**Kick-off: tracked airport bird control robot**

Airport ground teams need a machine that patrols the grass beside runways, so that staff needn't drive there between flights. It scares birds with aimed sound, kills the moths and beetles that draw them at dusk, and sends live video. We expect to build 30 a year. It is a middle-priced professional machine: reliability comes first, but cost still counts.

**Targets**
- At most 1.3 m long, 0.95 m wide, 1.35 m high and 160 kg, to go up a van ramp.
- At least 3 km/h; 6 km and two hours on a charge.
- Climbs and turns on 15° banks. Average ground pressure below 12 kPa, so that wet turf isn't rutted.
- Sound source driven with at least 80 W, aimed over 300° round and from level to 50° up, in 15 m/s wind.
- Works in rain, from -10 to 40 °C.
- Anyone beside it can stop it. With a flat battery it can be pushed, and it must not drive off meanwhile.
- The battery comes out without removing the tracks or anything mounted on top.

**Must fit**
- The existing charging station, which the robot backs onto. It has two 8 mm spring plungers with 10 mm of stroke, 170 mm apart and 137 mm above the ground, supplying 15 A. They land within 20 mm sideways and 6 mm in height. Between them is a centring wedge 100 mm wide, 12 mm deep and 15 mm high. The station's head is 220 mm wide, 170 mm high and stands 200 mm proud of its body.
- Two satellite antennas with 5/8-11 UNC mounts, at least 0.85 m apart, with a clear view of the sky.

**Our shop**
We are a small sheet-metal builder with ordinary machining. There is no money for moulds or press tools, and two fitters assemble each machine.

The designer's answer:

**Loads from the turf**

I size everything at the 160 kg limit, 1,570 N. On a 15° bank the weight pulls back with 406 N. Grass drag, taken as 0.15 of the load, adds 227 N, so each track must pull 317 N. At the sprocket's 94.5 mm cord radius that is 30 N m. Turning at a friction of 0.8 adds about 26 N m on the harder-working side. I therefore ask for 40 N m rated and 80 N m peak per track.

**1. Tracks long enough for wet grass**

Two 150 mm rubber tracks touch the ground over 547 mm between the outer road wheels: 1,570 N / 0.164 m² = 9.6 kPa. The track is a bought endless one of 33 links at 66 mm. A nine-pocket sprocket matches that pitch (9 x 66 = 594 mm round the cords).

Fixed rollers would be cheaper, but one ridge would then lift the whole machine and shake the camera. Each of the six wheels gets its own welded arm and coil-over shock absorber. A 5 mm spring wire gives about 31 N/mm. Pressed 8 mm, and with the arm's 157:145 leverage, each spring carries about 270 N at its wheel, or 1,620 N for six.

The front idler swings on an arm. A threaded barrel sets the track's tension, and a spring of about 330 N follows its slack.

**2. Motors lengthwise, battery between them**

There are 428 mm between the tub's walls. Two in-line motors with brake and encoder take 2 x 170 mm, which leaves 44 mm for each gearbox. A wider tub would fit them, but they would wall off the battery's way out.

So each 750 W motor lies lengthwise on a 30:1 right-angle hypoid gearbox. The 190 mm wide battery slides out to the rear between the two gearboxes.

| Per track | Value |
|---|---|
| Needed on the bank / while turning there | 30 / 56 N m |
| Motor, continuous (2.4 x 30 x 0.92) | 66 N m |
| Gearbox, rated / peak | 130 / 200 N m |
| Speed (3,000 / 30 = 100 rpm) | 3.6 km/h |

The gearbox doesn't carry the track's pull. The sprocket shaft has its own hub with two 6206 bearings. At 80 N m and 300 N of track tension the sprocket sees 847 + 600 = 1,447 N. The outer bearing then takes 1,447 x 80 / 46 = 2.5 kN, and the 30 mm shaft bends at 19 MPa. Its 20 mm tail twists at 51 MPa, before allowing for the keyway.

**3. A steel tub with one sealing rim**

The tub carries drives and battery, so it is welded from 1.5 and 2 mm steel with two bulkheads. The covers are 2 mm aluminium.

Sealing every panel joint separately would mean many corners to leak. Instead a welded rim gives the upper hull and tail cover one continuous face. Hollow sponge strip is pressed there from 6 to 4 mm, and four lugs set the hull's gap.

**4. A deck on four posts**

Horn, lamp, camera and antennas want more width than the 438 mm hull offers. The deck is 1,120 x 540 mm and stands above the tracks on four posts. Putting the equipment straight on the hull roof would save the posts. The 110 mm of open height, however, lets a fitter reach the electronics tray's front screws above the roof and draw the tray out to the rear.

The masts stand at opposite corners, which puts the antennas 967 mm apart.

**5. Aiming the horn**

The horn mouth is 378 x 338 mm. A 15 m/s wind presses on it with about 22 N (138 Pa x 0.128 m² x a drag factor of 1.25), or 2.2 N m at 100 mm. I allow 10 kg with its centre 50 mm off the tilt axis, another 4.9 N m. The tilt drive is rated at 10 N m.

Pan and tilt use the same 1 N m stepper and self-locking 50:1 worm gearbox, limited to 17 N m, so neither needs a brake. The tilt drive sits inside the horn, out of the rain. One crossed-roller ring carries the pan axis. The yoke is one bent U of 6 mm aluminium.

**6. Killing insects without a fan**

An ultraviolet lamp stands inside 48 upright wires, charged alternately to 4 kV. The wires are 14 mm apart, which suits moths and beetles; midges will pass. The live wires are bare at hand height, and nobody may be able to touch them: that need is missed. An insulating guard must surround them. Its mesh, which has to pass moths but not fingers, and its distance from the wires have to be worked out. Ribbed insulators give at least 56 mm of surface path to the base. A suction trap would need a fan and a bag to empty. A plain screw holds the lamp's cap: a ring there would sit in printed plastic, and couldn't safely lift the robot.

**7. Stopping and pushing**

A stop button stands near each side of the deck, since a single one on the left would be 650 mm from the robot's right side. Their contacts lie in series, so either button opens a safety relay. This drops the motor contactor, the brakes, the steppers and horn, and the grid's supply. A knob under the rear hatch lifts both brakes by cable. Its contacts lie in the stop circuit, so the robot cannot drive while the knob is pulled. On a 15° bank, though, 406 - 227 = 179 N would roll it away. Safe pushing on a bank is therefore missed. A sprung handle with the same contacts must replace this locking knob, at the deck's rear edge, where whoever pushes can hold it. Its grip, the pull that two brakes need and the cables' way up to the deck have to be worked out.

**Making thirty a year**

- Tub, hull and deck: laser-cut, bent, welded and powder coated. Bends stay straight and clinch nuts replace tapped sheet. Sheet edges left as cut can cut hands, so all are deburred before coating.
- Track frames: 6 mm 6061 plate, laser-cut, with reamed post holes and milled hub seats.
- Posts, hubs, wheels and shafts: turned from bar, with milling only where dishes, holes or keyways need it. Pivot posts are hard anodised and run dry in acetal bushes.
- Sprockets: turned and milled from cast nylon.
- Horn and lamp bodies: printed in PA12 powder. Their curved passages and many bosses would otherwise need moulds.
- Gaskets: laser-cut foam.

**Bought**

Motors, gearboxes, bearings, tracks, shock absorbers, 48 V 25 Ah battery, camera, scanner, computer, radios, 100 W horn driver and amplifier, lamp, slip ring and connectors.

**Cables**

- Left rear post: 24 V and the stop circuit. Right rear post: 12 V, data and the lamp's feed.
- Front posts: scanner and depth camera. Antenna leads run inside the masts.
- The horn's 9 mm lead passes a slip ring and the hollow turntable, then hangs in a slack bow to a clip on the horn.

**Assembly**

1. Weld and coat the tub. Bolt on track frames and posts, then gear motors and drive hubs.
2. Slide in the battery and board tray; close both ends.
3. Stick the sponge strip to the rim and lower the hull onto it.
4. Fit arms, rollers and sprockets. Work the tracks on with the tension barrels screwed back, then fit the side plates.
5. Screw the deck floor to the posts. Build up the hood, screw it on from below and fit the equipment tray.
6. Hook on the tail cover.

For a battery change, remove the tail cover, board tray, rear panel and rear strap. Tracks and deck stay on.

**Check against the brief**

- Size: met, 1,156 x 824 x 1,238 mm over reflector, screw heads and antennas, within 1,300 x 950 x 1,350 mm.
- Mass: to be weighed. The design figure is 120 kg; a piece-by-piece estimate gives 137 kg.
- Speed: met, 3.6 km/h where 3 is asked.
- Two hours, 6 km: to be tested. 1,200 Wh allows 600 W on average.
- 15° bank: drive torque met, 66 N m for the 56 needed; grip and tipping to be tested.
- Ground pressure: met as an average, 9.6 kPa at 160 kg, below 12 kPa.
- Sound and aim: met, 100 W, 340° round, -10 to 60° (asked: 80 W, 300°, 0 to 50°). Holding aim in wind is to be tested, as is sound toward the rear, where the lamp stands partly in its way.
- Antennas: met. They are 967 mm apart (at least 850), with their bases at 1,210 mm. The raised horn reaches 1,183 mm (tilt axis at 968 + 215 to the mouth's edge) and the lamp cap's screw 1,168 mm, so both stay below. With masts 50 mm shorter, both would stand above the bases.
- Charging station: met. The 55 x 24 mm contacts cover the plungers' scatter, 8 + 2 x 20 = 48 by 8 + 2 x 6 = 20 mm. If the robot lands 20 mm off centre, the wedge holds it about 4 mm away, which the plungers' stroke takes up. The station's head, 220 mm wide and 170 mm high, fits between the tracks, 470 mm apart, and under the rear visor's lip, 194 mm up. The deck's vent hood overhangs the contacts by 147 mm, less than the head's 200 mm.
- Rain, temperature, insect killing: to be tested.
- Patrol and live video: scanner, satellite receiver, camera and 5G router are in the model; driving unattended and the video link are to be tested.
- Live wires out of reach: missed. They are bare at hand height until the grid has its guard.
- Stop: provided, with a button 176 mm in from either side (412 - 236); to be tested.
- Push: missed on banks, where the robot can roll away while the knob is pulled; on level ground to be tested.
- Battery access: met, though it takes four removals.
- Cost: not costed; parts and the two fitters' hours must be priced before release.

Still open:
- The drain plugs are 52 mm above the ground and the side plates 28 mm, so long grass will drag. The buyer must tell us its greatest height; then the drag has to be worked out against motor torque and battery.
- The idler arm's 0.2 mm end play is slightly less than its tolerance stack, so a few would need fitting by hand. The arm's hub must be shortened until the play exceeds the stack.
- The horn dome has 0.4 mm slivers at its counterbores. They can break off, so the dome must be thickened there.

**Next steps**

1. Work out the grid's guard and the sprung brake handle; the model below has neither yet.
2. Hold its release until both are in and the open points above are settled.

design.py (build123d, millimetres) builds the pieces and their assembly, and ends with product, the parts list, where each made piece names the folder of its shop programs. Its other words: bodies: what moves as one, the first standing still; joins: how the copies of a body hold; joints: a tree, each at 0 in the pose drawn; stops: copies that meet at the end of a range; loops: pins that close a linkage; couples: gears, screws, belts and cables; rolls: how it runs on the floor; springs: their two ends; cables: drawn only; order: each copy with the way it comes from, and how far; show: about six seconds of the product at work; along: threaded on before the wire is fixed; bends: pressed aside as the other moves; yearly: how many are made in a year; spec: the ratings, loads, sizes and flows of such a product; drives: what moves each axis; tools: tool points with their payload. Part 1 of 6:

FILE: design.py
"""Tracked airport bird control robot: x forward, y to its left, z up from the ground under the middle of the deck."""

from functools import cache
from math import acos, atan2, cos, degrees, dist, hypot, pi, radians, sin, sqrt, tan

from build123d import *


# ---------------------------------------------------------------- threads and holes
PITCH = {3: 0.5, 4: 0.7, 5: 0.8, 6: 1.0, 8: 1.25, 10: 1.5, 12: 1.75}
CORE = {3: 2.5, 4: 3.3, 5: 4.2, 6: 5.0, 8: 6.8, 10: 8.5, 12: 10.2}
CLEAR = {3: 3.4, 4: 4.5, 5: 5.5, 6: 6.6, 8: 9.0, 10: 11.0}
CLINCH_HOLE, STANDOFF_D = {3: 4.2, 4: 5.4, 5: 6.4, 6: 8.7}, 7.1
TAPPING_PILOT = 2.3
LEAD_IN = 0.5
GLAND_HOLE, WIDE_GLAND_HOLE = 12.3, 16.3

# ---------------------------------------------------------------- tub
SHEET, THIN_SHEET = 2.0, 1.5
TUB_Y, TUB_FLOOR, TUB_TOP = 216, 57, 323
TUB_REAR, TUB_FRONT, TUB_FLANGE = -439, 458, 26
KNEE_Z, GLACIS_SLOPE, FRONT_TOP = 170, 50, 255
GLACIS_LENGTH = (KNEE_Z - TUB_FLOOR) / sin(radians(GLACIS_SLOPE))
GLACIS_FOOT = TUB_FRONT - GLACIS_LENGTH * cos(radians(GLACIS_SLOPE))
FLANGE_SCREW_Y, LIP_Y, LIP = 203, 189, 26
FRONT_SCREW_Z = (188, 232)
GLACIS_SCREWS = (22, 66, 110)  # down the slope from the knee
GLACIS_LIP_SCREWS = [(GLACIS_LENGTH - 15, y) for y in (-70, 70)]
RESISTOR_AT, RESISTOR_HOLES = 66, (38, 54)
REAR_TOP, REAR_RETURN = 202, 28
RAIL_FOOT, RAIL_TOP, RAIL_NOTCH = 192, 224, (9, 210)  # the rail behind the seam of rear panel and tail cover
RIM_WIDTH, RIM_BAR, APRON_SLOPE = 22, 15, 55  # the frame on the tub's walls that carries the seals, how far its cross bar runs down the tail, and its fall to the front plate
APRON_SCREWS = [(-16, k * 98) for k in range(-2, 3)]
SEAL_STRIP, SEAL_GAP, SEAL_INSET, SEAL_CORNER = (10, 6), 4, 3, 30  # hollow sponge strip, pressed square to its face from 6 to 4 by 0.1 N a mm
GASKET, GASKET_FREE = 1.0, 1.5  # closed-cell foam as fitted and as cut: a third squeezed
REAR_X = TUB_REAR - GASKET - SHEET
REAR_SIDE_SCREWS = [(s * FLANGE_SCREW_Y, z) for s in (1, -1) for z in (76, 114, 152, 190)]
TAIL_SCREWS = [(s * FLANGE_SCREW_Y, 215) for s in (1, -1)]
FLOOR_SCREWS = [(-424, k * 68) for k in range(-3, 4)]
REAR_LIP_SCREWS = [(y, 71) for y in (-159, -53, 53, 159)]
SHELF_Y, SHELF_Z, SHELF_DEPTH, SHELF_X, RELEASE_X = 72, 208, 98, -388, -362  # shelf for the main switch, the fuse and the brake release, above the battery's way out
SWITCH_Y, FUSE_Y, SWITCH_HOLE = 45, -45, 22.5
CHARGE_Z, CHARGE_SIZE, CHARGE_PLUG = 137, (268, 60, 6), (228, 36, 12)
CHARGE_SCREWS = [(y, z) for y in (-126, 0, 126) for z in (-25, 25)]
CONTACT_Y, CONTACT_SIZE, CONTACT_SCREW = 85, (55, 24, 10), 15
CONTACT_RIB = (40, 10, CHARGE_PLUG[2] + CHARGE_SIZE[2] - CONTACT_SIZE[2])  # passes right through the block, so that lug and screws bear on brass
LUG_TONGUE, LUG_BARREL, LUG_REACH = (10, 1), (6.5, 13), 11  # the charging leads' angled lugs
GUIDE_WIDTH, GUIDE_DEPTH = 110, 13
MARKER_Y, MARKER_Z = 157, 180
SKIRT_SCREWS = [(x, 270) for x in (-130, 10, 190, 300)]  # inside the track's loop, where a driver reaches them with the side plate off
CHEEK_PIN = (-250, 304)  # a shoulder screw on each wall, under which the tail cover hooks
PIN_SHOULDER, PIN_HEAD, PIN_THREAD, PIN_MOUTH = 8, (13, 3), 7, 2.5  # shoulder screws, and the flare of the slots that slide onto them
BULKHEAD_X, BULKHEAD_TOP, BULKHEAD_FLANGE, LIMBER = (-98, 196), 226, (150, 28), 12  # beside the swing arms' posts, their flanges facing each other
BULKHEAD_WINDOW = (115, 186, 80, 200)  # one on each side of the battery's
DRAINS = [(-200, 0), (280, 0)]

# ---------------------------------------------------------------- upper hull
SKIRT_GAP = 1  # outside the seal; a standoff fills it at each screw
HULL_IN = TUB_Y + SKIRT_GAP
HULL_Y = HULL_IN + SHEET
SKIRT_Z, ROOF_Z, DECK_BOTTOM = 292, 440, 550
KINK, BACK_LEAN, SEAM_X = (-297, 326), 25, -234
SKIRT_TAB, SKIRT_END, CHEEK_FOOT = (22, 12), 432, 192  # half widths of a screw's tab
LEDGE_Z, LEDGE_WIDTH, APRON_GAP, NOSE_BACK = TUB_TOP + SEAL_GAP, 16, 8, TUB_FRONT + SHEET + 6  # the hull's sealing face, which runs on down as the nose's back wall
SEAT_LUG = [(0, SEAL_GAP + SHEET), (LEDGE_WIDTH + 1, SEAL_GAP + SHEET), (LEDGE_WIDTH + 1, 0), (RIM_WIDTH + 1.5, 0), (30, -20, 1), (36, -20, 1), (36, 12, 2), (0, 26)]  # leads the hull onto the rim and sets the seal's gap
HULL_SEATS, SEAT_LUG_T = (-170, 250), 5
REAR_POST_X, FRONT_POST_X, HULL_FRONT_X, POST_WIDTH = -116, 113, 186, 50
POST_Y = HULL_Y - POST_WIDTH / 2
POST_CAP, POST_BOLT, POST_WAY, POST_WAY_D = (68, 46, 5), (19, 10), -13, 30
CAP_X = (REAR_POST_X - SHEET - POST_CAP[0] / 2, FRONT_POST_X + SHEET + POST_CAP[0] / 2)
BONNET_Z, BROW_Z, BROW_Y, NOSE_CORNER_Z, JAW_Z = 381, 340, 141, 316, 257
CHIN, CHIN_Y, NOSE_LEAN = (515, 192), 75, 11
NOSE_SLOT, NOSE_SLOT_AT = (48, 87), 88
NOSE_WAY, NOSE_LAP = (62, 216, -70), 16  # the depth camera's way in through the nose's back wall: half width, sill, and top along the apron; its cover's overlap
NOSE_COVER_SCREWS = (-66, -22)  # along the apron; three more lie under the sill
DEPTH_CAMERA, DEPTH_CAMERA_SCREWS, WINDOW, NOSE_STUDS = (25, 90, 25), 45, (60, 99, 2), (98, 40)
PEDESTAL_X, PEDESTAL_Y, PEDESTAL_R, PEDESTAL_LID = (297, 433), 92, 10, 6
SCANNER_X, SCANNER_D, SCANNER_H, SCANNER_SCREW_Z = 363, 104, 96, (25, 68)
SCANNER_BRACKET, SCANNER_FLAT, SCANNER_FOOT_Y = 32, 50, 28
SCANNER_POST, SCANNER_POST_HOLE = (30, 2, SCANNER_H - 8), 12  # square tube: side, wall, length
TAIL_Z, VISOR_Z, VISOR_X = 231, 205, -472
VISOR_LIP = 11
TAIL_SLOPE = degrees(atan2(KINK[1] - TAIL_Z, KINK[0] - REAR_X))
HATCH_SPAN, HATCH_Y, HATCH_GAP, HATCH_LEDGE = (43, 160), 134, 1.0, 10
HINGE_Y, HINGE_SCREWS, HINGE_AXIS, LATCH_AT = 108, (13.5, 7), 3.0, 140
HATCH_SEAL, SEAM_GAP = 3, 1.5
RECEIVER_HOOD, RECEIVER = (30, 56, 22), (16, 40, 13)
GROMMET, SCANNER_GROMMET = (3.2, 8, 10), (6, 12, 15)  # bore, groove and lips
RECEIVER_SCREWS = [(-18, y) for y in (-24, 24)]

# ---------------------------------------------------------------- battery and electrics
BATTERY_X, BATTERY, BATTERY_EDGE = 42, (520, 190, 100), 6  # slides out between the gearboxes when the rear panel is off
SLIDE_Y, SLIDE_LIP, SLIDE_RAIL = BATTERY[1] / 2 + 1 + THIN_SHEET, 15, 20  # the tray that it slides on: half width, height, and width of each rail
STRAP_WIDTH, STRAP_FOOT, STRAP_LIP, STRAP_SCREW = 76, 36, (28, 15), (23, 22)  # a strap at each end; the lip's length and rise, under which the pack wedges
STRAP_PAD, STRAP_PAD_FREE, STRAP_PAD_SIZE = 5, 7, (20, 70)  # firm foam as fitted and as cut
MOUNT_Y, MOUNT_H, MOUNT_INSET = 132, 20, 16
MOUNT_X = (BULKHEAD_X[0] + MOUNT_INSET, BULKHEAD_X[1] - MOUNT_INSET)
BATTERY_Z = TUB_FLOOR + LIP + THIN_SHEET
STRAP_SCREWS = {s: [(BATTERY_X + s * (BATTERY[0] / 2 + STRAP_SCREW[0]), k * STRAP_SCREW[1]) for k in (1, -1)] for s in (1, -1)}
TRAY_X, TRAY_Y, TRAY_Z = (-200, 194), 175, BULKHEAD_TOP + MOUNT_H  # a drawer: it slides out over the shelf when the tail cover is off
TRAY_WINDOWS = [(-35, 65, -30, 30), (-95, -40, 90, 155), (-95, -40, -155, -90)]  # let the air round
CONTROL_BOARD, CONTROL_AT, CONTROL_HOLES, STANDOFF = (130, 90), (15, 0), (120, 80), 10
CONTROL_PLUGS = {"supply": (-42, -35), "lamp": (-22, -35), "right marker": (-3, -35), "left marker": (12, -35), "safety relay": (32, -35),
                 "drives": (-42, 35), "battery": (-22, 35), "deck": (-2, 35), "docking": (18, 35)}
ENCODER_POSTS, ENCODER_PLUG, BOARD = [(-31, -8), (31, -8)], (-17, -6), 1.6
SOCKET_PITCH = 12
EAR, EAR_HOLE = 12, 6  # each unit's two fixing ears, and their holes' distance from its case
UNITS = {  # length, width, height of the case
    "Motor driver": (116, 80, 36), "Converter 24 V": (80, 70, 32), "Converter 12 V": (74, 70, 32), "Contactor": (56, 50, 58), "Safety relay": (102, 46, 40),
    "Computer": (170, 130, 55), "Amplifier": (140, 96, 44), "Router": (100, 84, 30), "Satellite receiver": (100, 74, 30), "Stepper driver": (96, 70, 32),
    "Grid transformer": (70, 44, 36), "Lamp driver": (70, 40, 26), "Lamp terminal": (44, 30, 20), "Terminal block": (124, 32, 30)}
TRAY_UNITS = [("Motor driver", -145, 85, 90), ("Motor driver", -145, -85, 90), ("Converter 24 V", 25, 115, 0), ("Converter 12 V", 25, -115, 180),
              ("Contactor", 135, 55, 90), ("Safety relay", 135, -55, 90), ("Terminal block", -78, 0, 90)]
BAY_UNITS = [("Computer", -400, 0, -90), ("Amplifier", -270, 0, -90), ("Router", -350, -178, 0), ("Satellite receiver", -330, 178, 180)]
DECK_UNITS = [("Stepper driver", -45, 85, 90), ("Stepper driver", -45, -85, -90), ("Terminal block", -135, 0, -90)]
LAMP_UNITS = [("Grid transformer", 0, 72, 0), ("Lamp driver", 0, -72, 180), ("Lamp terminal", -74, 0, 90)]

# ---------------------------------------------------------------- running gear; points are (x, z)
TRACK_Y, TRACK_WIDTH, TRACK_LINKS = 310, 150, 33
CARCASS, CORD, TREAD, TREAD_FOOT, TREAD_TOP, TREAD_STEP, TREAD_MIDDLE = 12, 7, 8, 21, 15, 7, 56
LUG_Y, LUG_WIDTH, LUG_HEIGHT, LUG_FOOT, LUG_TIP = 42, 18, 16, 26, 12
SPROCKET, SPROCKET_D, SPROCKET_TEETH, SPROCKET_WIDTH = (-369, 125), 175, 9, 102
SPROCKET_POCKET, SPROCKET_RECESS, SPROCKET_WEB, SPROCKET_PCD = (40, 20, 18, 20), 125, (307, 322), 76
ROLLERS, ROLLER_D = [(-280, 248), (95, 270)], 76
IDLER_PIVOT, IDLER_ARM, IDLER_LEAN, IDLER_D = (370, 169), 80, 22, 126
IDLER = (IDLER_PIVOT[0] + IDLER_ARM * sin(radians(IDLER_LEAN)), IDLER_PIVOT[1] + IDLER_ARM * cos(radians(IDLER_LEAN)))
PIVOTS = [(-80, 173), (177, 173)]
WHEEL_D, TYRE, WHEEL_WIDTH, SWING_REACH = 100, 8, 60, 145
WHEEL_Z = CARCASS + TREAD + WHEEL_D / 2
SWING_LENGTH = hypot(SWING_REACH, PIVOTS[0][1] - WHEEL_Z)
SWINGS = {"rear": (PIVOTS[0], -1), "middle": (PIVOTS[1], -1), "front": (PIVOTS[1], 1)}  # a trailing arm has the inner half of its post, a leading arm the outer
WHEELS = [(pivot[0] + way * SWING_REACH, WHEEL_Z) for pivot, way in SWINGS.values()]
STAY = (-242, 200)
SHOCK_LENGTH = dist(STAY, WHEELS[0])
SHOCK_STUDS = [(pivot[0] + way * (PIVOTS[0][0] - STAY[0]), STAY[1]) for pivot, way in SWINGS.values()]
TENSION_STUD, TENSION_IN = (120, IDLER[1]), 3  # the idler yields 3 under pull, and follows a slack track by the rest of the stroke
TENSION_WIRE, TENSION_COILS, TENSION_FREE = 4, 8, 100  # 335 N, for 300 N in the track
BARREL_LENGTH, BARREL_THREADS, EYE_BOLT = 100, (24, 20), (12, 120, 25, 14)  # sets the idler from 46 back to 16 forward; DIN 444: thread, length, eye, width
SHOCK_Y, SHOCK_EYE, SHOCK_BORE, SHOCK_IN, SHOCK_OUT = 245, 12, 12, 16, 4
SPRING_SEAT, SPRING_D, SPRING_WIRE, SPRING_FITTED, SPRING_FREE = 24, 33, 5, 88, 96
SPRING_COILS, SHOCK_THREAD, SHOCK_COLLAR = 9, (22, 1.0), 7
TENSION_SET, BARREL_BORE = SHOCK_IN - TENSION_IN, SHOCK_THREAD[0] - SHOCK_THREAD[1]
FRAME_T, ARM_T, SPACER, END_PLAY = 6, 5, 6, 0.1
FRAME_Y = TUB_Y + FRAME_T
FORK = WHEEL_WIDTH / 2 + SPACER  # from the track's middle to an arm's inner face
BUSH_LENGTH, BUSH_SEAT, BUSH_FLANGE, THRUST_WASHER = 18, 25, (32, 2), (20.2, 34, 2)  # a flanged bush in each end of a hub, and a washer beside each flange
HUB_START = THRUST_WASHER[2] / 2 + END_PLAY + BUSH_FLANGE[1]  # from the track's middle to a swing hub's near end
THRUST_FACE = FORK + ARM_T + BUSH_FLANGE[1] + END_PLAY  # and to the outer washers
PIVOT_SPAN = THRUST_FACE + THRUST_WASHER[2]
STUD_THREAD, STUD_WASHER = 14, (8.4, 21, 4)  # depth of the M8 in a stud's journal; DIN 7349
ARM_HUB, ARM_WAIST, ARM_SPIGOT, ARM_ENDS, ARM_CRANK = 35, 29, 32, (25, 15), (36, 104)
WEB_T, WEB_OFFSET, WEB_END = 2.5, 10, 121  # two webs close a swing arm to a box, from its hub to just short of the tyre
AXLE_D, SHOULDER_D, POST_SPIGOT = 20, 25, 15
WHEEL_BEARING = (20, 42, 12)  # 6004
ROAD_WHEEL_DISH, IDLER_DISH, ROLLER_DISH = (50, 78, 6), (52, 118, 6), (50, 70, 6)  # inside, outside, web
IDLER_HOLES = (20, 85, 6)  # diameter, circle, count
PLATE_T, PLATE_FLANGE, COLLAR = 3, 22, (18, 10)
PLATE_Y = TRACK_Y + TRACK_WIDTH / 2 + 4  # beyond the edge of the track, which floats 3 each way
PLATE_BOLTS = [*ROLLERS, STAY, *PIVOTS, IDLER_PIVOT]
PLATE_ROUNDS = [(*SPROCKET, 79), (*ROLLERS[0], 17), (*ROLLERS[1], 17), (398, 223, 50), (318, 68, 40), (-225, 68, 40)]
PLATE_FLANGES = [(-229, 26), (143, 303)]
STRIP_AT, STRIP_PITCH, STRIP_SLOT = (27, 51), 252, 15  # three bolts in upright slots along the lower edge
GUIDE_STRIP, STRIP_RISE = (570, 30, 20), 6  # its middle stands so far above the bolts
STRIP_BOLTS = [(STRIP_AT[0] + k * STRIP_PITCH, STRIP_AT[1]) for k in (-1, 0, 1)]
IDLER_SLOT, IDLER_SLOT_WIDTH = (-18, 48), 26
FRAME_POSTS, FRAME_STUDS = [*ROLLERS, *PIVOTS, IDLER_PIVOT], [*SHOCK_STUDS, TENSION_STUD]
FRAME_BOLTS = FRAME_POSTS + FRAME_STUDS

# ---------------------------------------------------------------- track drive
DRIVE_BEARING, DRIVE_BEARING_Y = (30, 62, 16), (222, 268)  # 6206
HUB_SPIGOT, HUB_FLANGE, HUB_BARREL, HUB_PCD, HUB_SPAN = 80, (120, 8), 74, 100, (210, 293)
HUB_GROOVE_Y, HUB_GROOVE = FRAME_Y - 3.6, (76, 3.2)  # for an O-ring 75 x 2.5, between the frame's lead-ins: middle; root and width
HUB_LEAD_IN = (1.2, 20, 0.5)  # ISO 3601-2: length, angle, radius of its edges
SEAL_LAND, DRIVE_SEAL = 38, (38, 62, 7)
SHAFT_TAIL, SHAFT_SPAN, NUT_THREAD_Y = 20, (112, 339), 208
SPROCKET_HUB, SPROCKET_FLANGE, SPROCKET_HUB_SPAN, LIGHTENING_HOLE = 50, (100, 9), (296, 340), 16
TAIL_KEY, SPROCKET_KEY = (6, 6, 45, 150), (8, 7, 32, 318)  # DIN 6885 A: width, height, length, middle
KEY_DEPTH, HUB_KEY_DEPTH = {5: 3.0, 6: 3.5, 8: 4.0}, {5: 2.3, 6: 2.8, 8: 3.3}
GEARBOX_Y, GEARBOX_OFFSET, MOTOR_FACE, DRIVE_RATIO = 147, 40, 95, 30
MOTOR_SQUARE, MOTOR_SPIGOT, MOTOR_PCD, MOTOR_SHAFT = 80, 70, 90, 19
MOTOR_LENGTH, BRAKE_LENGTH, ENCODER_LENGTH = 112, 36, 22
GEARBOX_WIDTH, BRAKE_LEVER = 86, (124, 52)  # the lever's distance from the flange, and its reach

# ---------------------------------------------------------------- deck
DECK_T, DECK_X, DECK_Y, DECK_CORNER, DECK_TOP = 2.5, 560, 270, 115, 620
BOX_TOP, BOX_FRONT, BOX_LEAN = 735, -126, 20
BOX_FOOT = BOX_FRONT + (BOX_TOP - DECK_TOP) * tan(radians(BOX_LEAN))
DECK_LEDGE, DECK_GASKET, DECK_GASKET_FREE = 22, 2, 3  # a frame inside the hood, to which the floor is screwed from below; the foam as fitted and as cut
DECK_SCREW_PITCH = (140, 125)  # along the sides and the ends
DECK_GAP = 0.8  # round the floor, inside the hood
RIB_X, RIB = (5, 290), 22
BAY_X, BAY_Y, BAY_CORNER, BAY_LAP = (-500, -216), 228, 78, 18  # opening under the rear box, shut by the equipment tray
BAY_SCREWS = [(x, s * y) for s in (1, -1) for x, y in [(BAY_X[0] - 9, 80), (BAY_X[1] + 9, 80), *[(x, BAY_Y + 9) for x in (-410, -320, -230)]]]
DOUBLER, DOUBLER_T = (72, 60, 128), 5  # along the side wall, along the corner wall, and inward
VENT_HOOD, VENT_TOP, VENT_KNEE, VENT_FOOT = (35, 95), 714, 620, (20, 575)
VENT_TAB, VENT_SCREWS = 732, [(s * 35, 725) for s in (1, -1)]
VENTS = [(s * 24, 670) for s in (1, -1)]
REFLECTOR, REFLECTOR_Z = (146, 52, 0.5), 585
MASTS = [(432, -198, DECK_TOP), (-444, 211, BOX_TOP)]
MAST_D, MAST_WALL, MAST_FOOT, MAST_PCD, MAST_SPIGOT = 55, 2, (80, 4), 70, 12
MAST_BORE, MAST_SEAL = 45, 60
HEAD_Z, HEAD_D, HEAD_CONE, HEAD_H = 1167, 98, 19, 43  # holds the antennas above the raised horn and the lamp's cap
ANTENNA_THREAD, ANTENNA_PITCH = 15.875, 25.4 / 11  # 5/8-11 UNC
GNSS_D, GNSS_BASE, GNSS_H = 72, 11, 28
ROD_ANTENNAS, ROD_ANTENNA = [(-508, s * 173) for s in (1, -1)], (24, 278)
WHIP, WHIP_H = (-540, 0), 98
STOP_BUTTONS, PUCK = [(-168, s * 236) for s in (1, -1)], (-260, -236)
LAMP_GLAND, HORN_GLAND = (-512, -30), (101, -129)
CAMERA_X, CAMERA_D, CAMERA_AXIS, CAMERA_BALL, CAMERA_PAN, CAMERA_PCD = 451, 122, 132, 80, -70, 96

# ---------------------------------------------------------------- horn head
PAN_X, TILT_Z, TILT = 116, 968, 45
DRUM_D, DRUM_H, DRUM_PCD, DRUM_FLOOR, DRUM_BORE, LID_T, LID_PCD = 192, 60, 170, 14, (156, 172), 6, 182
DECK_OPENING, DRUM_SEAL, DRUM_TURN = 150, 180, -10  # the drum's screws stand to both sides of the pan motor
RING, RING_SEAT, RING_PCD = (35, 95, 15), 11, (45, 83)  # crossed-roller ring RU66
SPINDLE_FLANGE, DOG_T, DOG_R, STOP_R, LIMIT_AT = (60, 8), 3, 72, 66, (-56, 12)
TABLE_D, TABLE_Z, TABLE_T, TABLE_NECK, YOKE_SCREWS = 176, 692, 8, 110, (60, 130)
YOKE_T, YOKE_R, YOKE_Y, YOKE_ARM, YOKE_FOOT, YOKE_STEP = 6, 9, 172, 75, 108, (752, 769)
YOKE_Z = TABLE_Z + TABLE_T
TRUNNION_DOWEL = 14
YOKE_HOLE, TABLE_PILOT, TABLE_SLOT = (9, 57), 25, (10, 22)  # a hole under each trunnion
SLIP_RING, SLIP_RING_PCD, SLIP_RING_LUG = (84, 130, 12), 116, 3  # rotor, stator, height
WORM_RATIO, WORM_CENTRES, WORM_D, WORM_CASE = 50, 30, 17, (36, 30, 46, 36)  # the case's half length, its reach to each side of the wheel's axis, and its width
WORM_HEIGHT, WORM_BASE, WORM_FLANGE, WORM_PILOT, WORM_PCD = 33, 6, (74, 8), 45, 58
MOTOR_CHEEK = (32, 40)  # along the worm
STEPPER, STEPPER_HOLES, STEPPER_PILOT, STEPPER_SHAFT = (57, 51), 47.14, 38.1, 8  # NEMA 23
WHEEL_SEAT, WHEEL_NECK, WHEEL_KEY, SHAFT_END = 14, 16.8, (5, 5, 18), 53
MAGNET, MAGNET_SEAT = (6, 2.5), 6.05
ENCODER_SPACER, DRIVE_TURN = 5, 22
ENCODER_HEIGHT = WORM_HEIGHT + WORM_CASE[3] / 2 + ENCODER_SPACER
MOUTH, MOUTH_Z, RIM_T, FLANGE_T, HORN_WALL = (189, 169, 135, 125, 26), 103, 8, 4, 3.5  # half height and width, half lengths of the flanks and of the top, corner radius
SHELL_FRONT, SHELL_BACK, SHELL_BACK_Z = (177, 157, 128, 118, 22), (107, 121, 73, 67, 22), -66
NECK_D, NECK_Z, BACK_D, BACK_T, BACK_PCD = (206, 196), -78, 236, (8, 10), 218
FLARE_FLOOR, FLARE_D, DRIVER_Z, DRIVER_SOCKET = 38, 184, 8, 16
CHEEK_Y, CHEEK_D, TRUNNION_FLANGE, TRUNNION_BEARING = (114, 150), 92, (84, 13.5), (17, 35, 10)
POD, POD_D, POD_Z, POD_WINDOW, POD_THREAD = (-104, 151), 30, 12, 40, (16, 1.5)
RIM_SCREWS = [(a * 183.5, b * 105) for a in (1, -1) for b in (1, -1)] + [(a * 62, b * 163.5) for a in (1, -1) for b in (1, -1)]
DOME_D, DOME_SKIRT, DOME_TOP, DOME_PCD, DOME_POST = 160, 50, 104, 96, 86
DOME_POST_D, BELL_HOLE = 11, 12  # the flare's posts pass freely through the bell, which the dome centres
BELL_D, BELL_TOP, DOME_WALL = (68, 70), 94, 3  # the sound's way grows from 490 through 1,390, 1,820, 2,650 and 6,030 mm2 to the flare
THROAT, DRIVER_THREAD, DRIVER_PITCH, DRIVER_CORE = (25, 42, 82), 34.925, 25.4 / 18, 33.5  # 1 3/8-18 UNEF
HORN_LEAD = 9  # 14 x 0.5 mm2, PUR, for flexing
BACK_GLAND, BACK_CLIP, CLIP = (-64, -38), (-30, 70), (HORN_LEAD, 1.2, 12)  # the clip's bore, its thickness, and its reach from the screw

# ---------------------------------------------------------------- lamp
LAMP_X, LAMP_BASE, LAMP_ROD_R, LAMP_ROD_D, LAMP_ROD_Z = -330, (312, 220, 7), 146, 8, (745, 1040)
CAP_D, CAP_TOP, BRIM_D, BRIM_Z, CAP_WALL = 280, 1165, 326, (1044, 1076), 3
LAMP_FLOOR_Z, LAMP_FLOOR_T, LAMP_BOSS = 1046, 4, (100, 22)
GRID_R, GRID_WIRES, GRID_WIRE, GRID_RING, GRID_CRANK, GRID_Z = 122, 48, 2, (2, 6), 6, (773, 1018)
INSULATOR, SHEDS, SHED_T = (6, 9, 22, 24), (0, 7, 14), 2  # pin, core and shed diameters, height: 56 of creepage from each pole to the base
INSULATOR_WIRES, GRID_TIP = (-2, 3), 5  # each pole has its own insulators, which take the tips of its wires and so clock it
LAMP_DRAIN_TURN, LAMP_DRAIN = 48, (24, 3)  # a channel under the base ring drains each quarter
TUBE_D, TUBE_Z, HOLDER_D, FOOT_H = 26, (800, 967), 38, 73
LAMP_LEAD, LAMP_TIES = (-140, -50), (792, 966)


# ================================================================ sketches and features that many pieces share
BOTTOM = (Align.CENTER, Align.CENTER, Align.MIN)
TOP = (Align.CENTER, Align.CENTER, Align.MAX)
X, Y, Z = Vector(1, 0, 0), Vector(0, 1, 0), Vector(0, 0, 1)


def level(z):
    """Level plane that looks up: (x, y)."""
    return Plane.XY.offset(z)


def under(z):
    """Level plane that looks down: (x, -y)."""
    return Plane((0, 0, z), X, -Z)


def flank(y):
    """Upright plane along the robot that looks to -y: (x, z)."""
    return Plane.XZ.offset(-y)


def across(x):
    """Upright plane across the robot that looks forward: (y, z)."""
    return Plane.YZ.offset(x)


def polar(r, angle):
    return r * cos(radians(angle)), r * sin(radians(angle))


def circle_of(d, count, start=0):
    return [polar(d / 2, start + k * 360 / count) for k in range(count)]


def corners_of(a, b):
    return [(i * a / 2, j * b / 2) for i in (1, -1) for j in (1, -1)]


def both_sides(half):
    """Closes the half of an outline that is symmetric about its upright axis."""
    return [*half, *[(-c[0], *c[1:]) for c in reversed(half)]]


def outline(plane, corners):
    """A polygon; a third number at a corner is its radius."""
    points = [Vector(*c[:2]) for c in corners]
    ends = []
    for k, (corner, p) in enumerate(zip(corners, points)):
        a, b = (points[k - 1] - p).normalized(), (points[(k + 1) % len(points)] - p).normalized()
        r, half = corner[2] if len(corner) > 2 else 0, radians(a.get_angle(b)) / 2
        ends.append((p + a * r / tan(half), p + (a + b).normalized() * (r / sin(half) - r), p + b * r / tan(half)) if r else (p,))
    with BuildSketch() as sketch:
        with BuildLine():
            for before, here in zip(ends[-1:] + ends, ends):
                Line(before[-1], here[0])
                if len(here) == 3:
                    ThreePointArc(*here)
        make_face()
    return plane * sketch.sketch


def plate(plane, corners, thickness, mode=Mode.ADD):
    """Extrudes an outline along the plane's normal."""
    extrude(outline(plane, corners), thickness, plane.z_dir, mode=mode)


def box(u0, u1, v0, v1, r=0):
    return [(u0, v0, r), (u1, v0, r), (u1, v1, r), (u0, v1, r)]


def boss(plane, d, points, height, mode=Mode.ADD):
    with BuildSketch() as sketch:
        with Locations(*points):
            Circle(d / 2)
    extrude(plane * sketch.sketch, height, plane.z_dir, mode=mode)


def drill(plane, d, points, depth):
    """Holes into the face that the plane lies on."""
    boss(plane, d, points, -depth, Mode.SUBTRACT)


def tap(plane, d, points, depth):
    """Blind metric threads, drilled three pitches deeper."""
    drill(plane, d, points, depth)
    drill(plane, CORE[d], points, depth + 3 * PITCH[d])


def turned(corners, plane=Plane.XY, mode=Mode.ADD):
    """Revolves corners (diameter, height) about the plane's normal; a third number is a chamfer, or a radius if negative."""
    points, half = [Vector(c[0] / 2, c[1]) for c in corners], []
    for k, (corner, p) in enumerate(zip(corners, points)):
        size = corner[2] if len(corner) > 2 else 0
        if size > 0:
            half += [tuple(p + (q - p).normalized() * size)[:2] for q in (points[k - 1], points[(k + 1) % len(points)])]
        else:
            half.append((p.X, p.Y, -size))
    revolve(outline(Plane(plane.origin, plane.x_dir, -plane.y_dir), half), Axis(plane.origin, plane.z_dir), mode=mode)


def ring(bore, outside, z0, z1, edge=0):
    return [(bore, z0, edge), (outside, z0, edge), (outside, z1, edge), (bore, z1, edge)]


def folded(line, t, r=None):
    """Section of a bent strip: the metal lies to the left of the line, with the inside radius r."""
    r, points = r or t, [Vector(*p) for p in line]
    ways = [(b - a).normalized() for a, b in zip(points, points[1:])]
    near, far = [], []
    for p, a, b in zip(points, ways[:1] + ways, ways + ways[-1:]):
        q, turn = p + Z.cross(a + b) * t / (1 + a.dot(b)), a.cross(b).Z
        radii = (0, 0) if abs(turn) < 1e-9 else (r + t, r) if turn > 0 else (r, r + t)
        near.append((p.X, p.Y, radii[0]))
        far.append((q.X, q.Y, radii[1]))
    return near + far[::-1]


def flange(plane, a, b, t, reach, r=None):
    """A square flange on the edge from a to b of a sheet that lies on the plane, to the left of that edge. It turns toward the
    plane's normal (away from it if t is negative) and reaches so far from the outer face; a pair of reaches tapers it."""
    r, start, end = r or abs(t), plane.from_local_coords(Vector(*a)), plane.from_local_coords(Vector(*b))
    along, up = (end - start).normalized(), plane.z_dir * (1 if t > 0 else -1)
    out, t, (near, far) = along.cross(plane.z_dir), abs(t), reach if isinstance(reach, tuple) else (reach, reach)
    section = Plane(start, out, out.cross(up))
    with BuildSketch() as bend:
        with Locations((0, r + t)):
            Circle(r + t)
            Circle(r, mode=Mode.SUBTRACT)
        Rectangle(r + t, r + t, align=Align.MIN, mode=Mode.INTERSECT)
    extrude(section * bend.sketch, (end - start).length, along)
    leg = Plane(start + out * r, along, along.cross(up))
    extrude(outline(leg, [(0, r + t), ((end - start).length, r + t), ((end - start).length, far), (0, near)]), t, out)


def tangents(rounds, grow=0):
    """The straight runs of a band laid clockwise round circles (x, z, radius)."""
    runs = []
    for (x0, z0, r0), (x1, z1, r1) in zip(rounds, rounds[1:] + rounds[:1]):
        out = Vector(*polar(1, degrees(atan2(z1 - z0, x1 - x0) + acos((r0 - r1) / hypot(x1 - x0, z1 - z0)))))
        runs.append((Vector(x0, z0) + out * (r0 + grow), Vector(x1, z1) + out * (r1 + grow)))
    return runs


def band(rounds, grow=0):
    """The outline of that band."""
    runs = tangents(rounds, grow)
    with BuildSketch() as sketch:
        with BuildLine():
            for (a, b), (c, _) in zip(runs, runs[1:] + runs[:1]):
                Line(a, b)
                TangentArc(b, c, tangent=b - a)
        make_face()
    return sketch.sketch


def keyway(shaft_d, width, length, middle):
    """DIN 6885 A seat on the +x side of a shaft along z."""
    with BuildSketch(across(shaft_d / 2)) as seat:
        with Locations((0, middle)):
            SlotOverall(length, width, rotation=90)
    extrude(seat.sketch, KEY_DEPTH[width], -X, mode=Mode.SUBTRACT)


def hexagon(plane, flats, height, mode=Mode.ADD):
    plate(plane, circle_of(flats / cos(pi / 6), 6), height, mode)


def mirrored(piece):
    with BuildPart() as part:
        add(piece)
        mirror(about=Plane.XZ, mode=Mode.REPLACE)
    return part.part


def back_x(z):
    return KINK[0] + (z - KINK[1]) * tan(radians(BACK_LEAN))


def nose_x(z):
    """The nose's inner face."""
    return CHIN[0] - (z - CHIN[1]) * tan(radians(NOSE_LEAN)) - SHEET / cos(radians(NOSE_LEAN))


def nose_v(z):
    return (z - CHIN[1]) / cos(radians(NOSE_LEAN))


def bonnet_z(x):
    """The bonnet's upper face."""
    return BONNET_Z + (x - HULL_FRONT_X) * (BROW_Z - BONNET_Z) / (nose_x(BROW_Z) - HULL_FRONT_X)


def apron_x(z, above=0):
    """The rim's sloping front, or a face so far above it."""
    return TUB_FRONT - (z - FRONT_TOP) / tan(radians(APRON_SLOPE)) + above / sin(radians(APRON_SLOPE))


def apron_z(x, above=0):
    return FRONT_TOP + (apron_x(FRONT_TOP, above) - x) * tan(radians(APRON_SLOPE))


def tail_x(z, depth):
    """A face so far under the outside of the tail cover."""
    return KINK[0] + (z - KINK[1]) / tan(radians(TAIL_SLOPE)) + depth / sin(radians(TAIL_SLOPE))


def tail_z(x, depth):
    return KINK[1] + (x - tail_x(KINK[1], depth)) * tan(radians(TAIL_SLOPE))


def pin_slot(pin, edge):
    """Corners of a slot that slides forward onto a shoulder screw; its mouth at that edge is flared."""
    (u, v), half = pin, PIN_SHOULDER / 2 + 0.2
    side = [(u - half - 2, half, 4), (edge - 3 * PIN_MOUTH, half, 3), (edge, half + PIN_MOUTH, 0)]
    return [(x, v - y, r) for x, y, r in side] + [(x, v + y, r) for x, y, r in side[::-1]]


def ears(name, x=0, y=0, turn=0):
    """The two fixing holes of an electric unit."""
    reach = polar(UNITS[name][0] / 2 + EAR_HOLE, turn)
    return [(x + s * reach[0], y + s * reach[1]) for s in (1, -1)]


# Sloping faces, seen from outside
GLACIS = Plane((TUB_FRONT, 0, KNEE_Z), (-cos(radians(GLACIS_SLOPE)), 0, -sin(radians(GLACIS_SLOPE))), (sin(radians(GLACIS_SLOPE)), 0, -cos(radians(GLACIS_SLOPE))))
APRON = Plane((TUB_FRONT, 0, FRONT_TOP), (cos(radians(APRON_SLOPE)), 0, -sin(radians(APRON_SLOPE))), (sin(radians(APRON_SLOPE)), 0, cos(radians(APRON_SLOPE))))
BACK = Plane((KINK[0], 0, KINK[1]), -Y, (-cos(radians(BACK_LEAN)), 0, sin(radians(BACK_LEAN))))
NOSE = Plane((CHIN[0], 0, CHIN[1]), Y, (cos(radians(NOSE_LEAN)), 0, sin(radians(NOSE_LEAN))))
TAIL = Plane((KINK[0], 0, KINK[1]), (-cos(radians(TAIL_SLOPE)), 0, -sin(radians(TAIL_SLOPE))), (-sin(radians(TAIL_SLOPE)), 0, cos(radians(TAIL_SLOPE))))
REAR = Plane((REAR_X, 0, 0), -Y, -X)
BONNET_WAY = Vector(nose_x(BROW_Z) - HULL_FRONT_X, 0, BROW_Z - BONNET_Z)
BONNET = Plane((HULL_FRONT_X, 0, BONNET_Z), BONNET_WAY, BONNET_WAY.cross(Y)).offset(-SHEET).shift_origin(
    Vector(HULL_FRONT_X, 0, BONNET_Z - SHEET * BONNET_WAY.length / BONNET_WAY.X))  # its underside
BONNET_LENGTH = BONNET_WAY.length - 0.2
FACET = [BONNET.from_local_coords((0, HULL_IN)), BONNET.from_local_coords((BONNET_LENGTH, BROW_Y)), Vector(nose_x(NOSE_CORNER_Z) - 0.4, HULL_IN, NOSE_CORNER_Z - SHEET)]
FACET_PLANE = Plane(FACET[0], FACET[1] - FACET[0], (FACET[1] - FACET[0]).cross(FACET[2] - FACET[0]))


# ================================================================ tub
# Edges as (x, z): the top of the tub's rim from front to rear, and the foot of the covers that lap over it from rear to front
RIM_DEPTH = SHEET + SEAL_GAP
TUB_RIM = [(apron_x(FRONT_TOP + 1), FRONT_TOP + 1), (apron_x(TUB_TOP), TUB_TOP), (tail_x(TUB_TOP, RIM_DEPTH), TUB_TOP), (TUB_REAR, tail_z(TUB_REAR, RIM_DEPTH))]
CHEEK_EDGE = [(-400, CHEEK_FOOT, 10), (-318, 211, 8), (-303, 274, 8)]
SKIRT_EDGE = [(SEAM_X, SKIRT_Z)] + [(x - u, v, r) for x, z in SKIRT_SCREWS for u, v, r in both_sides([(SKIRT_TAB[0], SKIRT_Z, 4), (SKIRT_TAB[1], z - SKIRT_TAB[1], 6)])]


def rim_plan(inset, r, side=None):
    """The level part of the rim, less so much all round."""
    side = side or TUB_Y - inset
    return box(TUB_RIM[2][0] + inset, TUB_RIM[1][0] - inset, -side, side, r)


@cache
def make_tub_floor():
    lip = polar(LIP, GLACIS_SLOPE)
    section = folded([(TUB_REAR, TUB_FLOOR + LIP), (TUB_REAR, TUB_FLOOR), (GLACIS_FOOT, TUB_FLOOR), (GLACIS_FOOT + lip[0], TUB_FLOOR + lip[1])], SHEET)
    with BuildPart() as part:
        plate(flank(LIP_Y), section, 2 * LIP_Y)
        for s in (1, -1):  # ears beside the lips reach under the walls' flanges; the reliefs between them are welded shut
            rear, front, ear, edge = TUB_REAR + 3 * SHEET, GLACIS_FOOT - 2 * SHEET, s * (LIP_Y + SHEET), s * (TUB_Y - SHEET)
            plate(level(TUB_FLOOR), [(rear, s * LIP_Y), (front, s * LIP_Y), (front, ear), (GLACIS_FOOT + 3.5, ear), (GLACIS_FOOT + 3.5, edge), (TUB_REAR + 1, edge), (TUB_REAR + 1, ear), (rear, ear)], SHEET)
        drill(across(TUB_REAR + SHEET), CLINCH_HOLE[5], REAR_LIP_SCREWS, SHEET)
        drill(GLACIS, CLINCH_HOLE[5], GLACIS_LIP_SCREWS, SHEET)
        drill(level(TUB_FLOOR + SHEET), CLINCH_HOLE[4], FLOOR_SCREWS, SHEET)
        drill(level(TUB_FLOOR + SHEET), GLAND_HOLE, DRAINS, SHEET)
    return part.part


@cache
def make_tub_side_left():
    bend, wall = 2 * SHEET, flank(TUB_Y)
    rear, front = TUB_REAR + bend, TUB_FRONT - bend
    slope = lambda s: tuple(wall.to_local_coords(GLACIS.from_local_coords((s, 0, -bend))))[:2]
    knee = (front, KNEE_Z + bend * tan(radians(90 - GLACIS_SLOPE) / 2))
    foot = (GLACIS_FOOT - bend / sin(radians(GLACIS_SLOPE)), TUB_FLOOR)
    top = [(front, apron_z(front, -THIN_SHEET)), *folded(TUB_RIM, THIN_SHEET)[::-1][1:3], (rear, tail_z(rear, RIM_DEPTH + THIN_SHEET))]
    with BuildPart() as part:
        plate(wall, [(rear, TUB_FLOOR), foot, knee, *top], SHEET)
        flange(wall, (rear, RAIL_TOP), (rear, TUB_FLOOR + SHEET + 0.3), SHEET, TUB_FLANGE)
        flange(wall, (front, KNEE_Z + 3), (front, FRONT_TOP - 1), SHEET, TUB_FLANGE)
        flange(wall, slope(GLACIS_LENGTH - 3), slope(3), SHEET, TUB_FLANGE)
        inside = flank(TUB_Y - SHEET)
        drill(inside, HUB_SPIGOT + 0.5, [SPROCKET], SHEET)
        drill(inside, CLEAR[8], [(SPROCKET[0] + x, SPROCKET[1] + z) for x, z in circle_of(HUB_PCD, 4, 45)], SHEET)
        drill(inside, CLEAR[10], FRAME_BOLTS, SHEET)
        drill(inside, STANDOFF_D, SKIRT_SCREWS, SHEET)
        drill(inside, CLINCH_HOLE[6], [CHEEK_PIN], SHEET)
        drill(across(TUB_REAR + SHEET), CLINCH_HOLE[5], [p for p in REAR_SIDE_SCREWS + TAIL_SCREWS if p[0] > 0], SHEET)
        drill(across(TUB_FRONT), CLINCH_HOLE[5], [(FLANGE_SCREW_Y, z) for z in FRONT_SCREW_Z], SHEET)
        drill(GLACIS, CLINCH_HOLE[5], [(s, FLANGE_SCREW_Y * GLACIS.y_dir.Y) for s in GLACIS_SCREWS], SHEET)
    return part.part


@cache
def make_tub_side_right():
    return mirrored(make_tub_side_left())


@cache
def make_tub_rim():  # one unbroken face for the seals of hull and tail cover; the reliefs at its corners are welded shut
    inner = TUB_Y - RIM_WIDTH
    with BuildPart() as part:
        plate(flank(TUB_Y), folded(TUB_RIM, THIN_SHEET), 2 * TUB_Y)
        plate(level(TUB_TOP), rim_plan(RIM_WIDTH, 15), -THIN_SHEET, Mode.SUBTRACT)
        plate(TAIL, box(RIM_BAR, 2 * HATCH_SPAN[1], -inner, inner, 15), -2 * RIM_DEPTH, Mode.SUBTRACT)
        drill(APRON, CLINCH_HOLE[5], APRON_SCREWS, THIN_SHEET)
    return part.part


@cache
def make_bulkhead():  # ties the walls together, and carries the battery's tray and the board tray
    t, (half, reach), (near, far, sill, lintel) = THIN_SHEET, BULKHEAD_FLANGE, BULKHEAD_WINDOW
    wall, floor, edge = TUB_Y - SHEET, TUB_FLOOR + SHEET, BULKHEAD_TOP - 2 * t
    with BuildPart() as part:
        plate(across(0), both_sides([(wall - LIMBER, floor), (wall, floor + LIMBER), (wall, edge - t), (half, edge - t), (half, edge)]), t)
        flange(across(0), (half, edge), (-half, edge), t, reach)
        plate(across(0), box(-SLIDE_Y - 0.5, SLIDE_Y + 0.5, BATTERY_Z - THIN_SHEET, lintel, 3), t, Mode.SUBTRACT)
        for s in (1, -1):
            plate(across(0), box(s * near, s * far, sill, lintel, 15), t, Mode.SUBTRACT)
        drill(level(BULKHEAD_TOP), CLINCH_HOLE[6], [(MOUNT_INSET, s * MOUNT_Y) for s in (1, -1)], t)
    return part.part


@cache
def make_rear_rail():
    end, (half, notch) = TUB_Y - TUB_FLANGE, RAIL_NOTCH
    with BuildPart() as part:
        plate(across(TUB_REAR), both_sides([(end, RAIL_FOOT), (end, RAIL_TOP), (half, RAIL_TOP, 2), (half, notch, 3)]), SHEET)
    return part.part


@cache
def make_switch_shelf():
    root, edge = TUB_REAR + SHEET, TUB_REAR + SHELF_DEPTH
    with BuildPart() as part:
        plate(across(root), folded([(SHELF_Y, RAIL_FOOT), (SHELF_Y, SHELF_Z), (-SHELF_Y, SHELF_Z), (-SHELF_Y, RAIL_FOOT)], THIN_SHEET), edge - root)
        drill(level(SHELF_Z), SWITCH_HOLE, [(SHELF_X, SWITCH_Y), (SHELF_X, FUSE_Y), (RELEASE_X, 0)], THIN_SHEET)
    return part.part


@cache
def make_skirt_gasket():  # stuck on top of the rim, its ends glued together; drawn as a plain section
    (width, height), bed = SEAL_STRIP, level(TUB_TOP + (SEAL_GAP - SEAL_STRIP[1]) / 2)
    with BuildPart() as part:
        plate(bed, rim_plan(SEAL_INSET, SEAL_CORNER), height)
        plate(bed, rim_plan(SEAL_INSET + width, SEAL_CORNER - width), height, Mode.SUBTRACT)
    return part.part

@cache
def make_tail_seal():  # round three sides of the tail's opening; its ends butt on the rear gasket
    (width, height), bed = SEAL_STRIP, TAIL.offset((SEAL_GAP - SEAL_STRIP[1]) / 2 - RIM_DEPTH)
    with BuildPart() as part:
        for inset, mode in ((0, Mode.ADD), (width, Mode.SUBTRACT)):
            side = TUB_Y - SEAL_INSET - inset
            plate(bed, box(SEAL_INSET + inset, 2 * HATCH_SPAN[1], -side, side, SEAL_CORNER - inset), height, mode)
        split(bisect_by=across(TUB_REAR))
    return part.part


@cache
def make_front_plate():
    foot, lip = GLACIS.from_local_coords((GLACIS_LENGTH - 4, 0)), APRON.from_local_coords((-LIP, 0))
    with BuildPart() as part:
        plate(flank(TUB_Y - 0.5), folded([(lip.X, lip.Z), (TUB_FRONT, FRONT_TOP), (TUB_FRONT, KNEE_Z), (foot.X, foot.Z)], SHEET), 2 * TUB_Y - 1)
        drill(APRON.offset(SHEET), CLEAR[5], APRON_SCREWS, SHEET)
        drill(across(TUB_FRONT + SHEET), CLEAR[5], [(s * FLANGE_SCREW_Y, z) for s in (1, -1) for z in FRONT_SCREW_Z], SHEET)
        drill(GLACIS.offset(SHEET), CLEAR[5], [(u, s * FLANGE_SCREW_Y) for s in (1, -1) for u in GLACIS_SCREWS] + GLACIS_LIP_SCREWS, SHEET)
        drill(GLACIS.offset(SHEET), CLEAR[5], [(RESISTOR_AT + u, v) for u, v in corners_of(*RESISTOR_HOLES)], SHEET)
    return part.part


@cache
def make_rear_panel():
    foot = TUB_FLOOR - SHEET
    with BuildPart() as part:
        plate(flank(TUB_Y - 0.5), folded([(REAR_X, REAR_TOP), (REAR_X, foot), (REAR_X + REAR_RETURN, foot)], SHEET), 2 * TUB_Y - 1)
        plate(REAR, box(-CHARGE_PLUG[0] / 2 - 0.5, CHARGE_PLUG[0] / 2 + 0.5, CHARGE_Z - CHARGE_PLUG[1] / 2 - 0.5, CHARGE_Z + CHARGE_PLUG[1] / 2 + 0.5, 3), -SHEET, Mode.SUBTRACT)
        drill(REAR, CLEAR[5], REAR_SIDE_SCREWS + REAR_LIP_SCREWS, SHEET)
        drill(REAR, CLINCH_HOLE[4], [(y, CHARGE_Z + z) for y, z in CHARGE_SCREWS], SHEET)
        drill(REAR, GLAND_HOLE, [(s * MARKER_Y, MARKER_Z) for s in (1, -1)], SHEET)
        drill(level(TUB_FLOOR), CLEAR[5], FLOOR_SCREWS, SHEET)
    return part.part


@cache
def make_rear_gasket():
    edge, top, (half, notch) = TUB_Y - 1, tail_z(TUB_REAR - GASKET, SHEET) - 0.5, RAIL_NOTCH
    with BuildPart() as part:
        plate(Plane.XY, both_sides([(edge, TUB_FLOOR + 2, 2), (edge, top, 2), (half, top, 2), (half, notch, 3)]), GASKET_FREE)
        plate(Plane.XY, box(-LIP_Y - 2, LIP_Y + 2, TUB_FLOOR + LIP, RAIL_FOOT, 4), GASKET_FREE, Mode.SUBTRACT)
        drill(level(GASKET_FREE), CLEAR[5], REAR_SIDE_SCREWS + REAR_LIP_SCREWS + TAIL_SCREWS, GASKET_FREE)
    return part.part


def contact_rib(play=0):
    length, width = CONTACT_RIB[0] / 2 + play, CONTACT_RIB[1] / 2 + play
    return box(-length, length, -width, width, 4 + play)


@cache
def make_charge_block():
    (length, width, t), (plug_l, plug_w, plug_t), (pad_l, pad_w, pad_t) = CHARGE_SIZE, CHARGE_PLUG, CONTACT_SIZE
    with BuildPart() as part:
        plate(Plane.XY, box(-length / 2, length / 2, -width / 2, width / 2, 6), t)
        plate(Plane.XY, box(-plug_l / 2, plug_l / 2, -plug_w / 2, plug_w / 2, 3), -plug_t)
        plate(flank(14), [(-GUIDE_WIDTH / 2, t), (0, t - GUIDE_DEPTH), (GUIDE_WIDTH / 2, t)], 28, Mode.SUBTRACT)
        for y in (CONTACT_Y, -CONTACT_Y):
            plate(level(t), box(y - pad_l / 2 - 0.3, y + pad_l / 2 + 0.3, -pad_w / 2 - 0.3, pad_w / 2 + 0.3, 2), -pad_t, Mode.SUBTRACT)
            plate(Plane((y, 0, t)), contact_rib(0.3), -t - plug_t, Mode.SUBTRACT)
            plate(level(-plug_t), box(y - 6.5, y + 6.5, -plug_w / 2, plug_w / 2), 1.5, Mode.SUBTRACT)  # keeps the nylon clear of the lug
        drill(level(t), CLEAR[4], CHARGE_SCREWS, t)
    return part.part


@cache
def make_charge_contact():
    length, width, t = CONTACT_SIZE
    with BuildPart() as part:
        plate(Plane.XY, box(-length / 2, length / 2, -width / 2, width / 2, 2), t)
        plate(Plane.XY, contact_rib(), -CONTACT_RIB[2])
        tap(under(-CONTACT_RIB[2]), 5, [(k * CONTACT_SCREW, 0) for k in (-1, 0, 1)], 12.5)  # the lug in the middle, the fixing screws beside it
    return part.part


@cache
def make_battery_tray():  # two rails from the rear opening through both bulkheads, tied by a web at each strap
    bed, inner, rear, front = BATTERY_Z - THIN_SHEET, SLIDE_Y - SLIDE_RAIL, STRAP_SCREWS[-1][0][0], STRAP_SCREWS[1][0][0]
    start, web = TUB_REAR + 1, 20
    with BuildPart() as part:
        plate(across(start), folded([(-SLIDE_Y, bed + SLIDE_LIP), (-SLIDE_Y, bed), (SLIDE_Y, bed), (SLIDE_Y, bed + SLIDE_LIP)], THIN_SHEET), front + web - start)
        for x0, x1 in ((start + web, rear - web), (rear + web, front - web)):
            plate(level(bed), box(x0, x1, -inner, inner, 12), THIN_SHEET, Mode.SUBTRACT)
        drill(level(BATTERY_Z), CLINCH_HOLE[6], STRAP_SCREWS[1] + STRAP_SCREWS[-1], THIN_SHEET)
    return part.part


# A strap has its origin at the foot of the pack's end face, and x pointing away from it.
STRAP_CORNER = Vector(STRAP_PAD, 0, BATTERY[2] - BATTERY_EDGE + (BATTERY_EDGE + STRAP_PAD) * tan(radians(45 - STRAP_LIP[1] / 2)))
STRAP_LIP_WAY = (-X).rotate(Axis.Y, STRAP_LIP[1])
STRAP_FACES = [Plane((STRAP_PAD, 0, BATTERY_EDGE + STRAP_PAD_SIZE[0] / 2), Z, -X), Plane(STRAP_CORNER + STRAP_LIP_WAY * (3 + STRAP_PAD_SIZE[0] / 2), STRAP_LIP_WAY, STRAP_LIP_WAY.cross(Y))]


@cache
def make_battery_strap():
    tip = STRAP_CORNER + STRAP_LIP_WAY * STRAP_LIP[0]
    with BuildPart() as part:
        plate(flank(STRAP_WIDTH / 2), folded([(tip.X, tip.Z), (STRAP_PAD, STRAP_CORNER.Z), (STRAP_PAD, 0), (STRAP_FOOT, 0)], SHEET), STRAP_WIDTH)
        drill(level(SHEET), CLEAR[6], [(STRAP_SCREW[0], s * STRAP_SCREW[1]) for s in (1, -1)], SHEET)
    return part.part


@cache
def make_strap_pad():
    length, width = STRAP_PAD_SIZE
    with BuildPart() as part:
        plate(Plane.XY, box(-length / 2, length / 2, -width / 2, width / 2, 3), STRAP_PAD_FREE)
    return part.part


@cache
def make_board_tray():
    top = level(TRAY_Z + DECK_T)
    with BuildPart() as part:
        plate(across(TRAY_X[0]), folded([(-TRAY_Y, TRAY_Z + 20), (-TRAY_Y, TRAY_Z), (TRAY_Y, TRAY_Z), (TRAY_Y, TRAY_Z + 20)], DECK_T), TRAY_X[1] - TRAY_X[0])
        for s in (1, -1):
            drill(top, CLEAR[6], [(MOUNT_X[0], s * MOUNT_Y)], DECK_T)
            plate(top, pin_slot((MOUNT_X[1], s * MOUNT_Y), TRAY_X[1]), -DECK_T, Mode.SUBTRACT)
        for window in TRAY_WINDOWS:
            plate(top, box(*window, 10), -DECK_T, Mode.SUBTRACT)
        drill(top, CLINCH_HOLE[4], [p for unit in TRAY_UNITS for p in ears(*unit)], DECK_T)
        drill(top, CLINCH_HOLE[3], [(CONTROL_AT[0] + x, CONTROL_AT[1] + y) for x, y in corners_of(*CONTROL_HOLES)], DECK_T)
    return part.part


@cache
def make_control_board():
    with BuildPart() as part:
        Box(*CONTROL_BOARD, BOARD, align=BOTTOM)
        drill(level(BOARD), 3.2, corners_of(*CONTROL_HOLES), BOARD)
    return part.part


# ================================================================ upper hull
@cache
def make_hull_side():
    shoulder, jaw = LEDGE_Z, JAW_Z - SHEET
    with BuildPart() as part:
        plate(flank(SHEET / 2), [
            *SKIRT_EDGE, (SKIRT_END, SKIRT_Z, 6), (SKIRT_END, jaw - (nose_x(jaw) - SKIRT_END) * tan(radians(NOSE_LEAN)), 3), (nose_x(jaw), jaw), (nose_x(FACET[2].Z), FACET[2].Z), (FACET[0].X, FACET[0].Z),
            (HULL_FRONT_X, DECK_BOTTOM), (FRONT_POST_X, DECK_BOTTOM), (FRONT_POST_X, ROOF_Z, 1), (REAR_POST_X, ROOF_Z, 1), (REAR_POST_X, DECK_BOTTOM),
            (back_x(DECK_BOTTOM), DECK_BOTTOM), (back_x(shoulder), shoulder), (SEAM_X, shoulder, 1)], SHEET)
        drill(flank(-SHEET / 2), CLEAR[5], SKIRT_SCREWS, SHEET)
    return part.part


@cache
def make_seat_lug():
    with BuildPart() as part:
        plate(across(-SEAT_LUG_T / 2), SEAT_LUG, SEAT_LUG_T)
    return part.part


def nose_cover_screws():
    """The two outer faces of the nose's back wall, and the screws in each."""
    y, z = NOSE_WAY[0] + NOSE_LAP / 2, NOSE_WAY[1] - NOSE_LAP / 2
    return [(Plane(APRON.offset(APRON_GAP).origin, APRON.x_dir, -APRON.z_dir), [(u, s * y) for u in NOSE_COVER_SCREWS for s in (1, -1)]),
            (Plane((NOSE_BACK, 0, 0), -Y, -X), [(k * y, z) for k in (-1, 0, 1)])]


@cache
def make_hull_ledge():  # lies on the tub's seal, sets the hull's width, and shuts the nose from behind; welded all round
    rear, fall = back_x(LEDGE_Z + SHEET) + SHEET / cos(radians(BACK_LEAN)), tan(radians(NOSE_LEAN))
    chin, jaw = CHIN[1] - (CHIN[0] - NOSE_BACK - SHEET) * fall, JAW_Z - 1 - (nose_x(JAW_Z) - NOSE_BACK) * fall
    with BuildPart() as part:
        plate(flank(HULL_IN), folded([(rear, LEDGE_Z), (apron_x(LEDGE_Z, APRON_GAP), LEDGE_Z), (NOSE_BACK, apron_z(NOSE_BACK, APRON_GAP)), (NOSE_BACK, chin)], SHEET), 2 * HULL_IN)
        plate(level(LEDGE_Z), rim_plan(LEDGE_WIDTH, 20, HULL_IN - LEDGE_WIDTH), SHEET, Mode.SUBTRACT)
        for s in (1, -1):
            plate(across(NOSE_BACK), [(s * CHIN_Y, chin), (s * HULL_IN, jaw), (s * HULL_IN, chin)], SHEET, Mode.SUBTRACT)
        half, sill, top = NOSE_WAY
        plate(across(NOSE_BACK + SHEET), box(-half, half, sill, LEDGE_Z, 6), -3 * SHEET, Mode.SUBTRACT)
        plate(APRON.offset(APRON_GAP + SHEET), box(top, -top, -half, half, 6), -3 * SHEET, Mode.SUBTRACT)
        for face, points in nose_cover_screws():
            drill(face, CLINCH_HOLE[4], points, SHEET)
    return part.part


@cache
def make_nose_cover():
    (half, sill, top), wall = NOSE_WAY, APRON.offset(APRON_GAP)
    end = wall.from_local_coords((top - NOSE_LAP / 2, 0))
    with BuildPart() as part:
        plate(flank(half + NOSE_LAP), folded([(NOSE_BACK, sill - NOSE_LAP), (NOSE_BACK, apron_z(NOSE_BACK, APRON_GAP)), (end.X, end.Z)], SHEET), 2 * (half + NOSE_LAP))
        for face, points in nose_cover_screws():
            drill(face.offset(SHEET), CLEAR[4], points, SHEET)
    return part.part


@cache
def make_hull_back():
    sill, top, inner = [(z - KINK[1]) / cos(radians(BACK_LEAN)) for z in (ROOF_Z, DECK_BOTTOM)] + [HULL_Y - POST_WIDTH]
    with BuildPart() as part:
        plate(BACK, both_sides([(HULL_IN, 0), (HULL_IN, top), (inner, top), (inner, sill, 1)]), -SHEET)
    return part.part
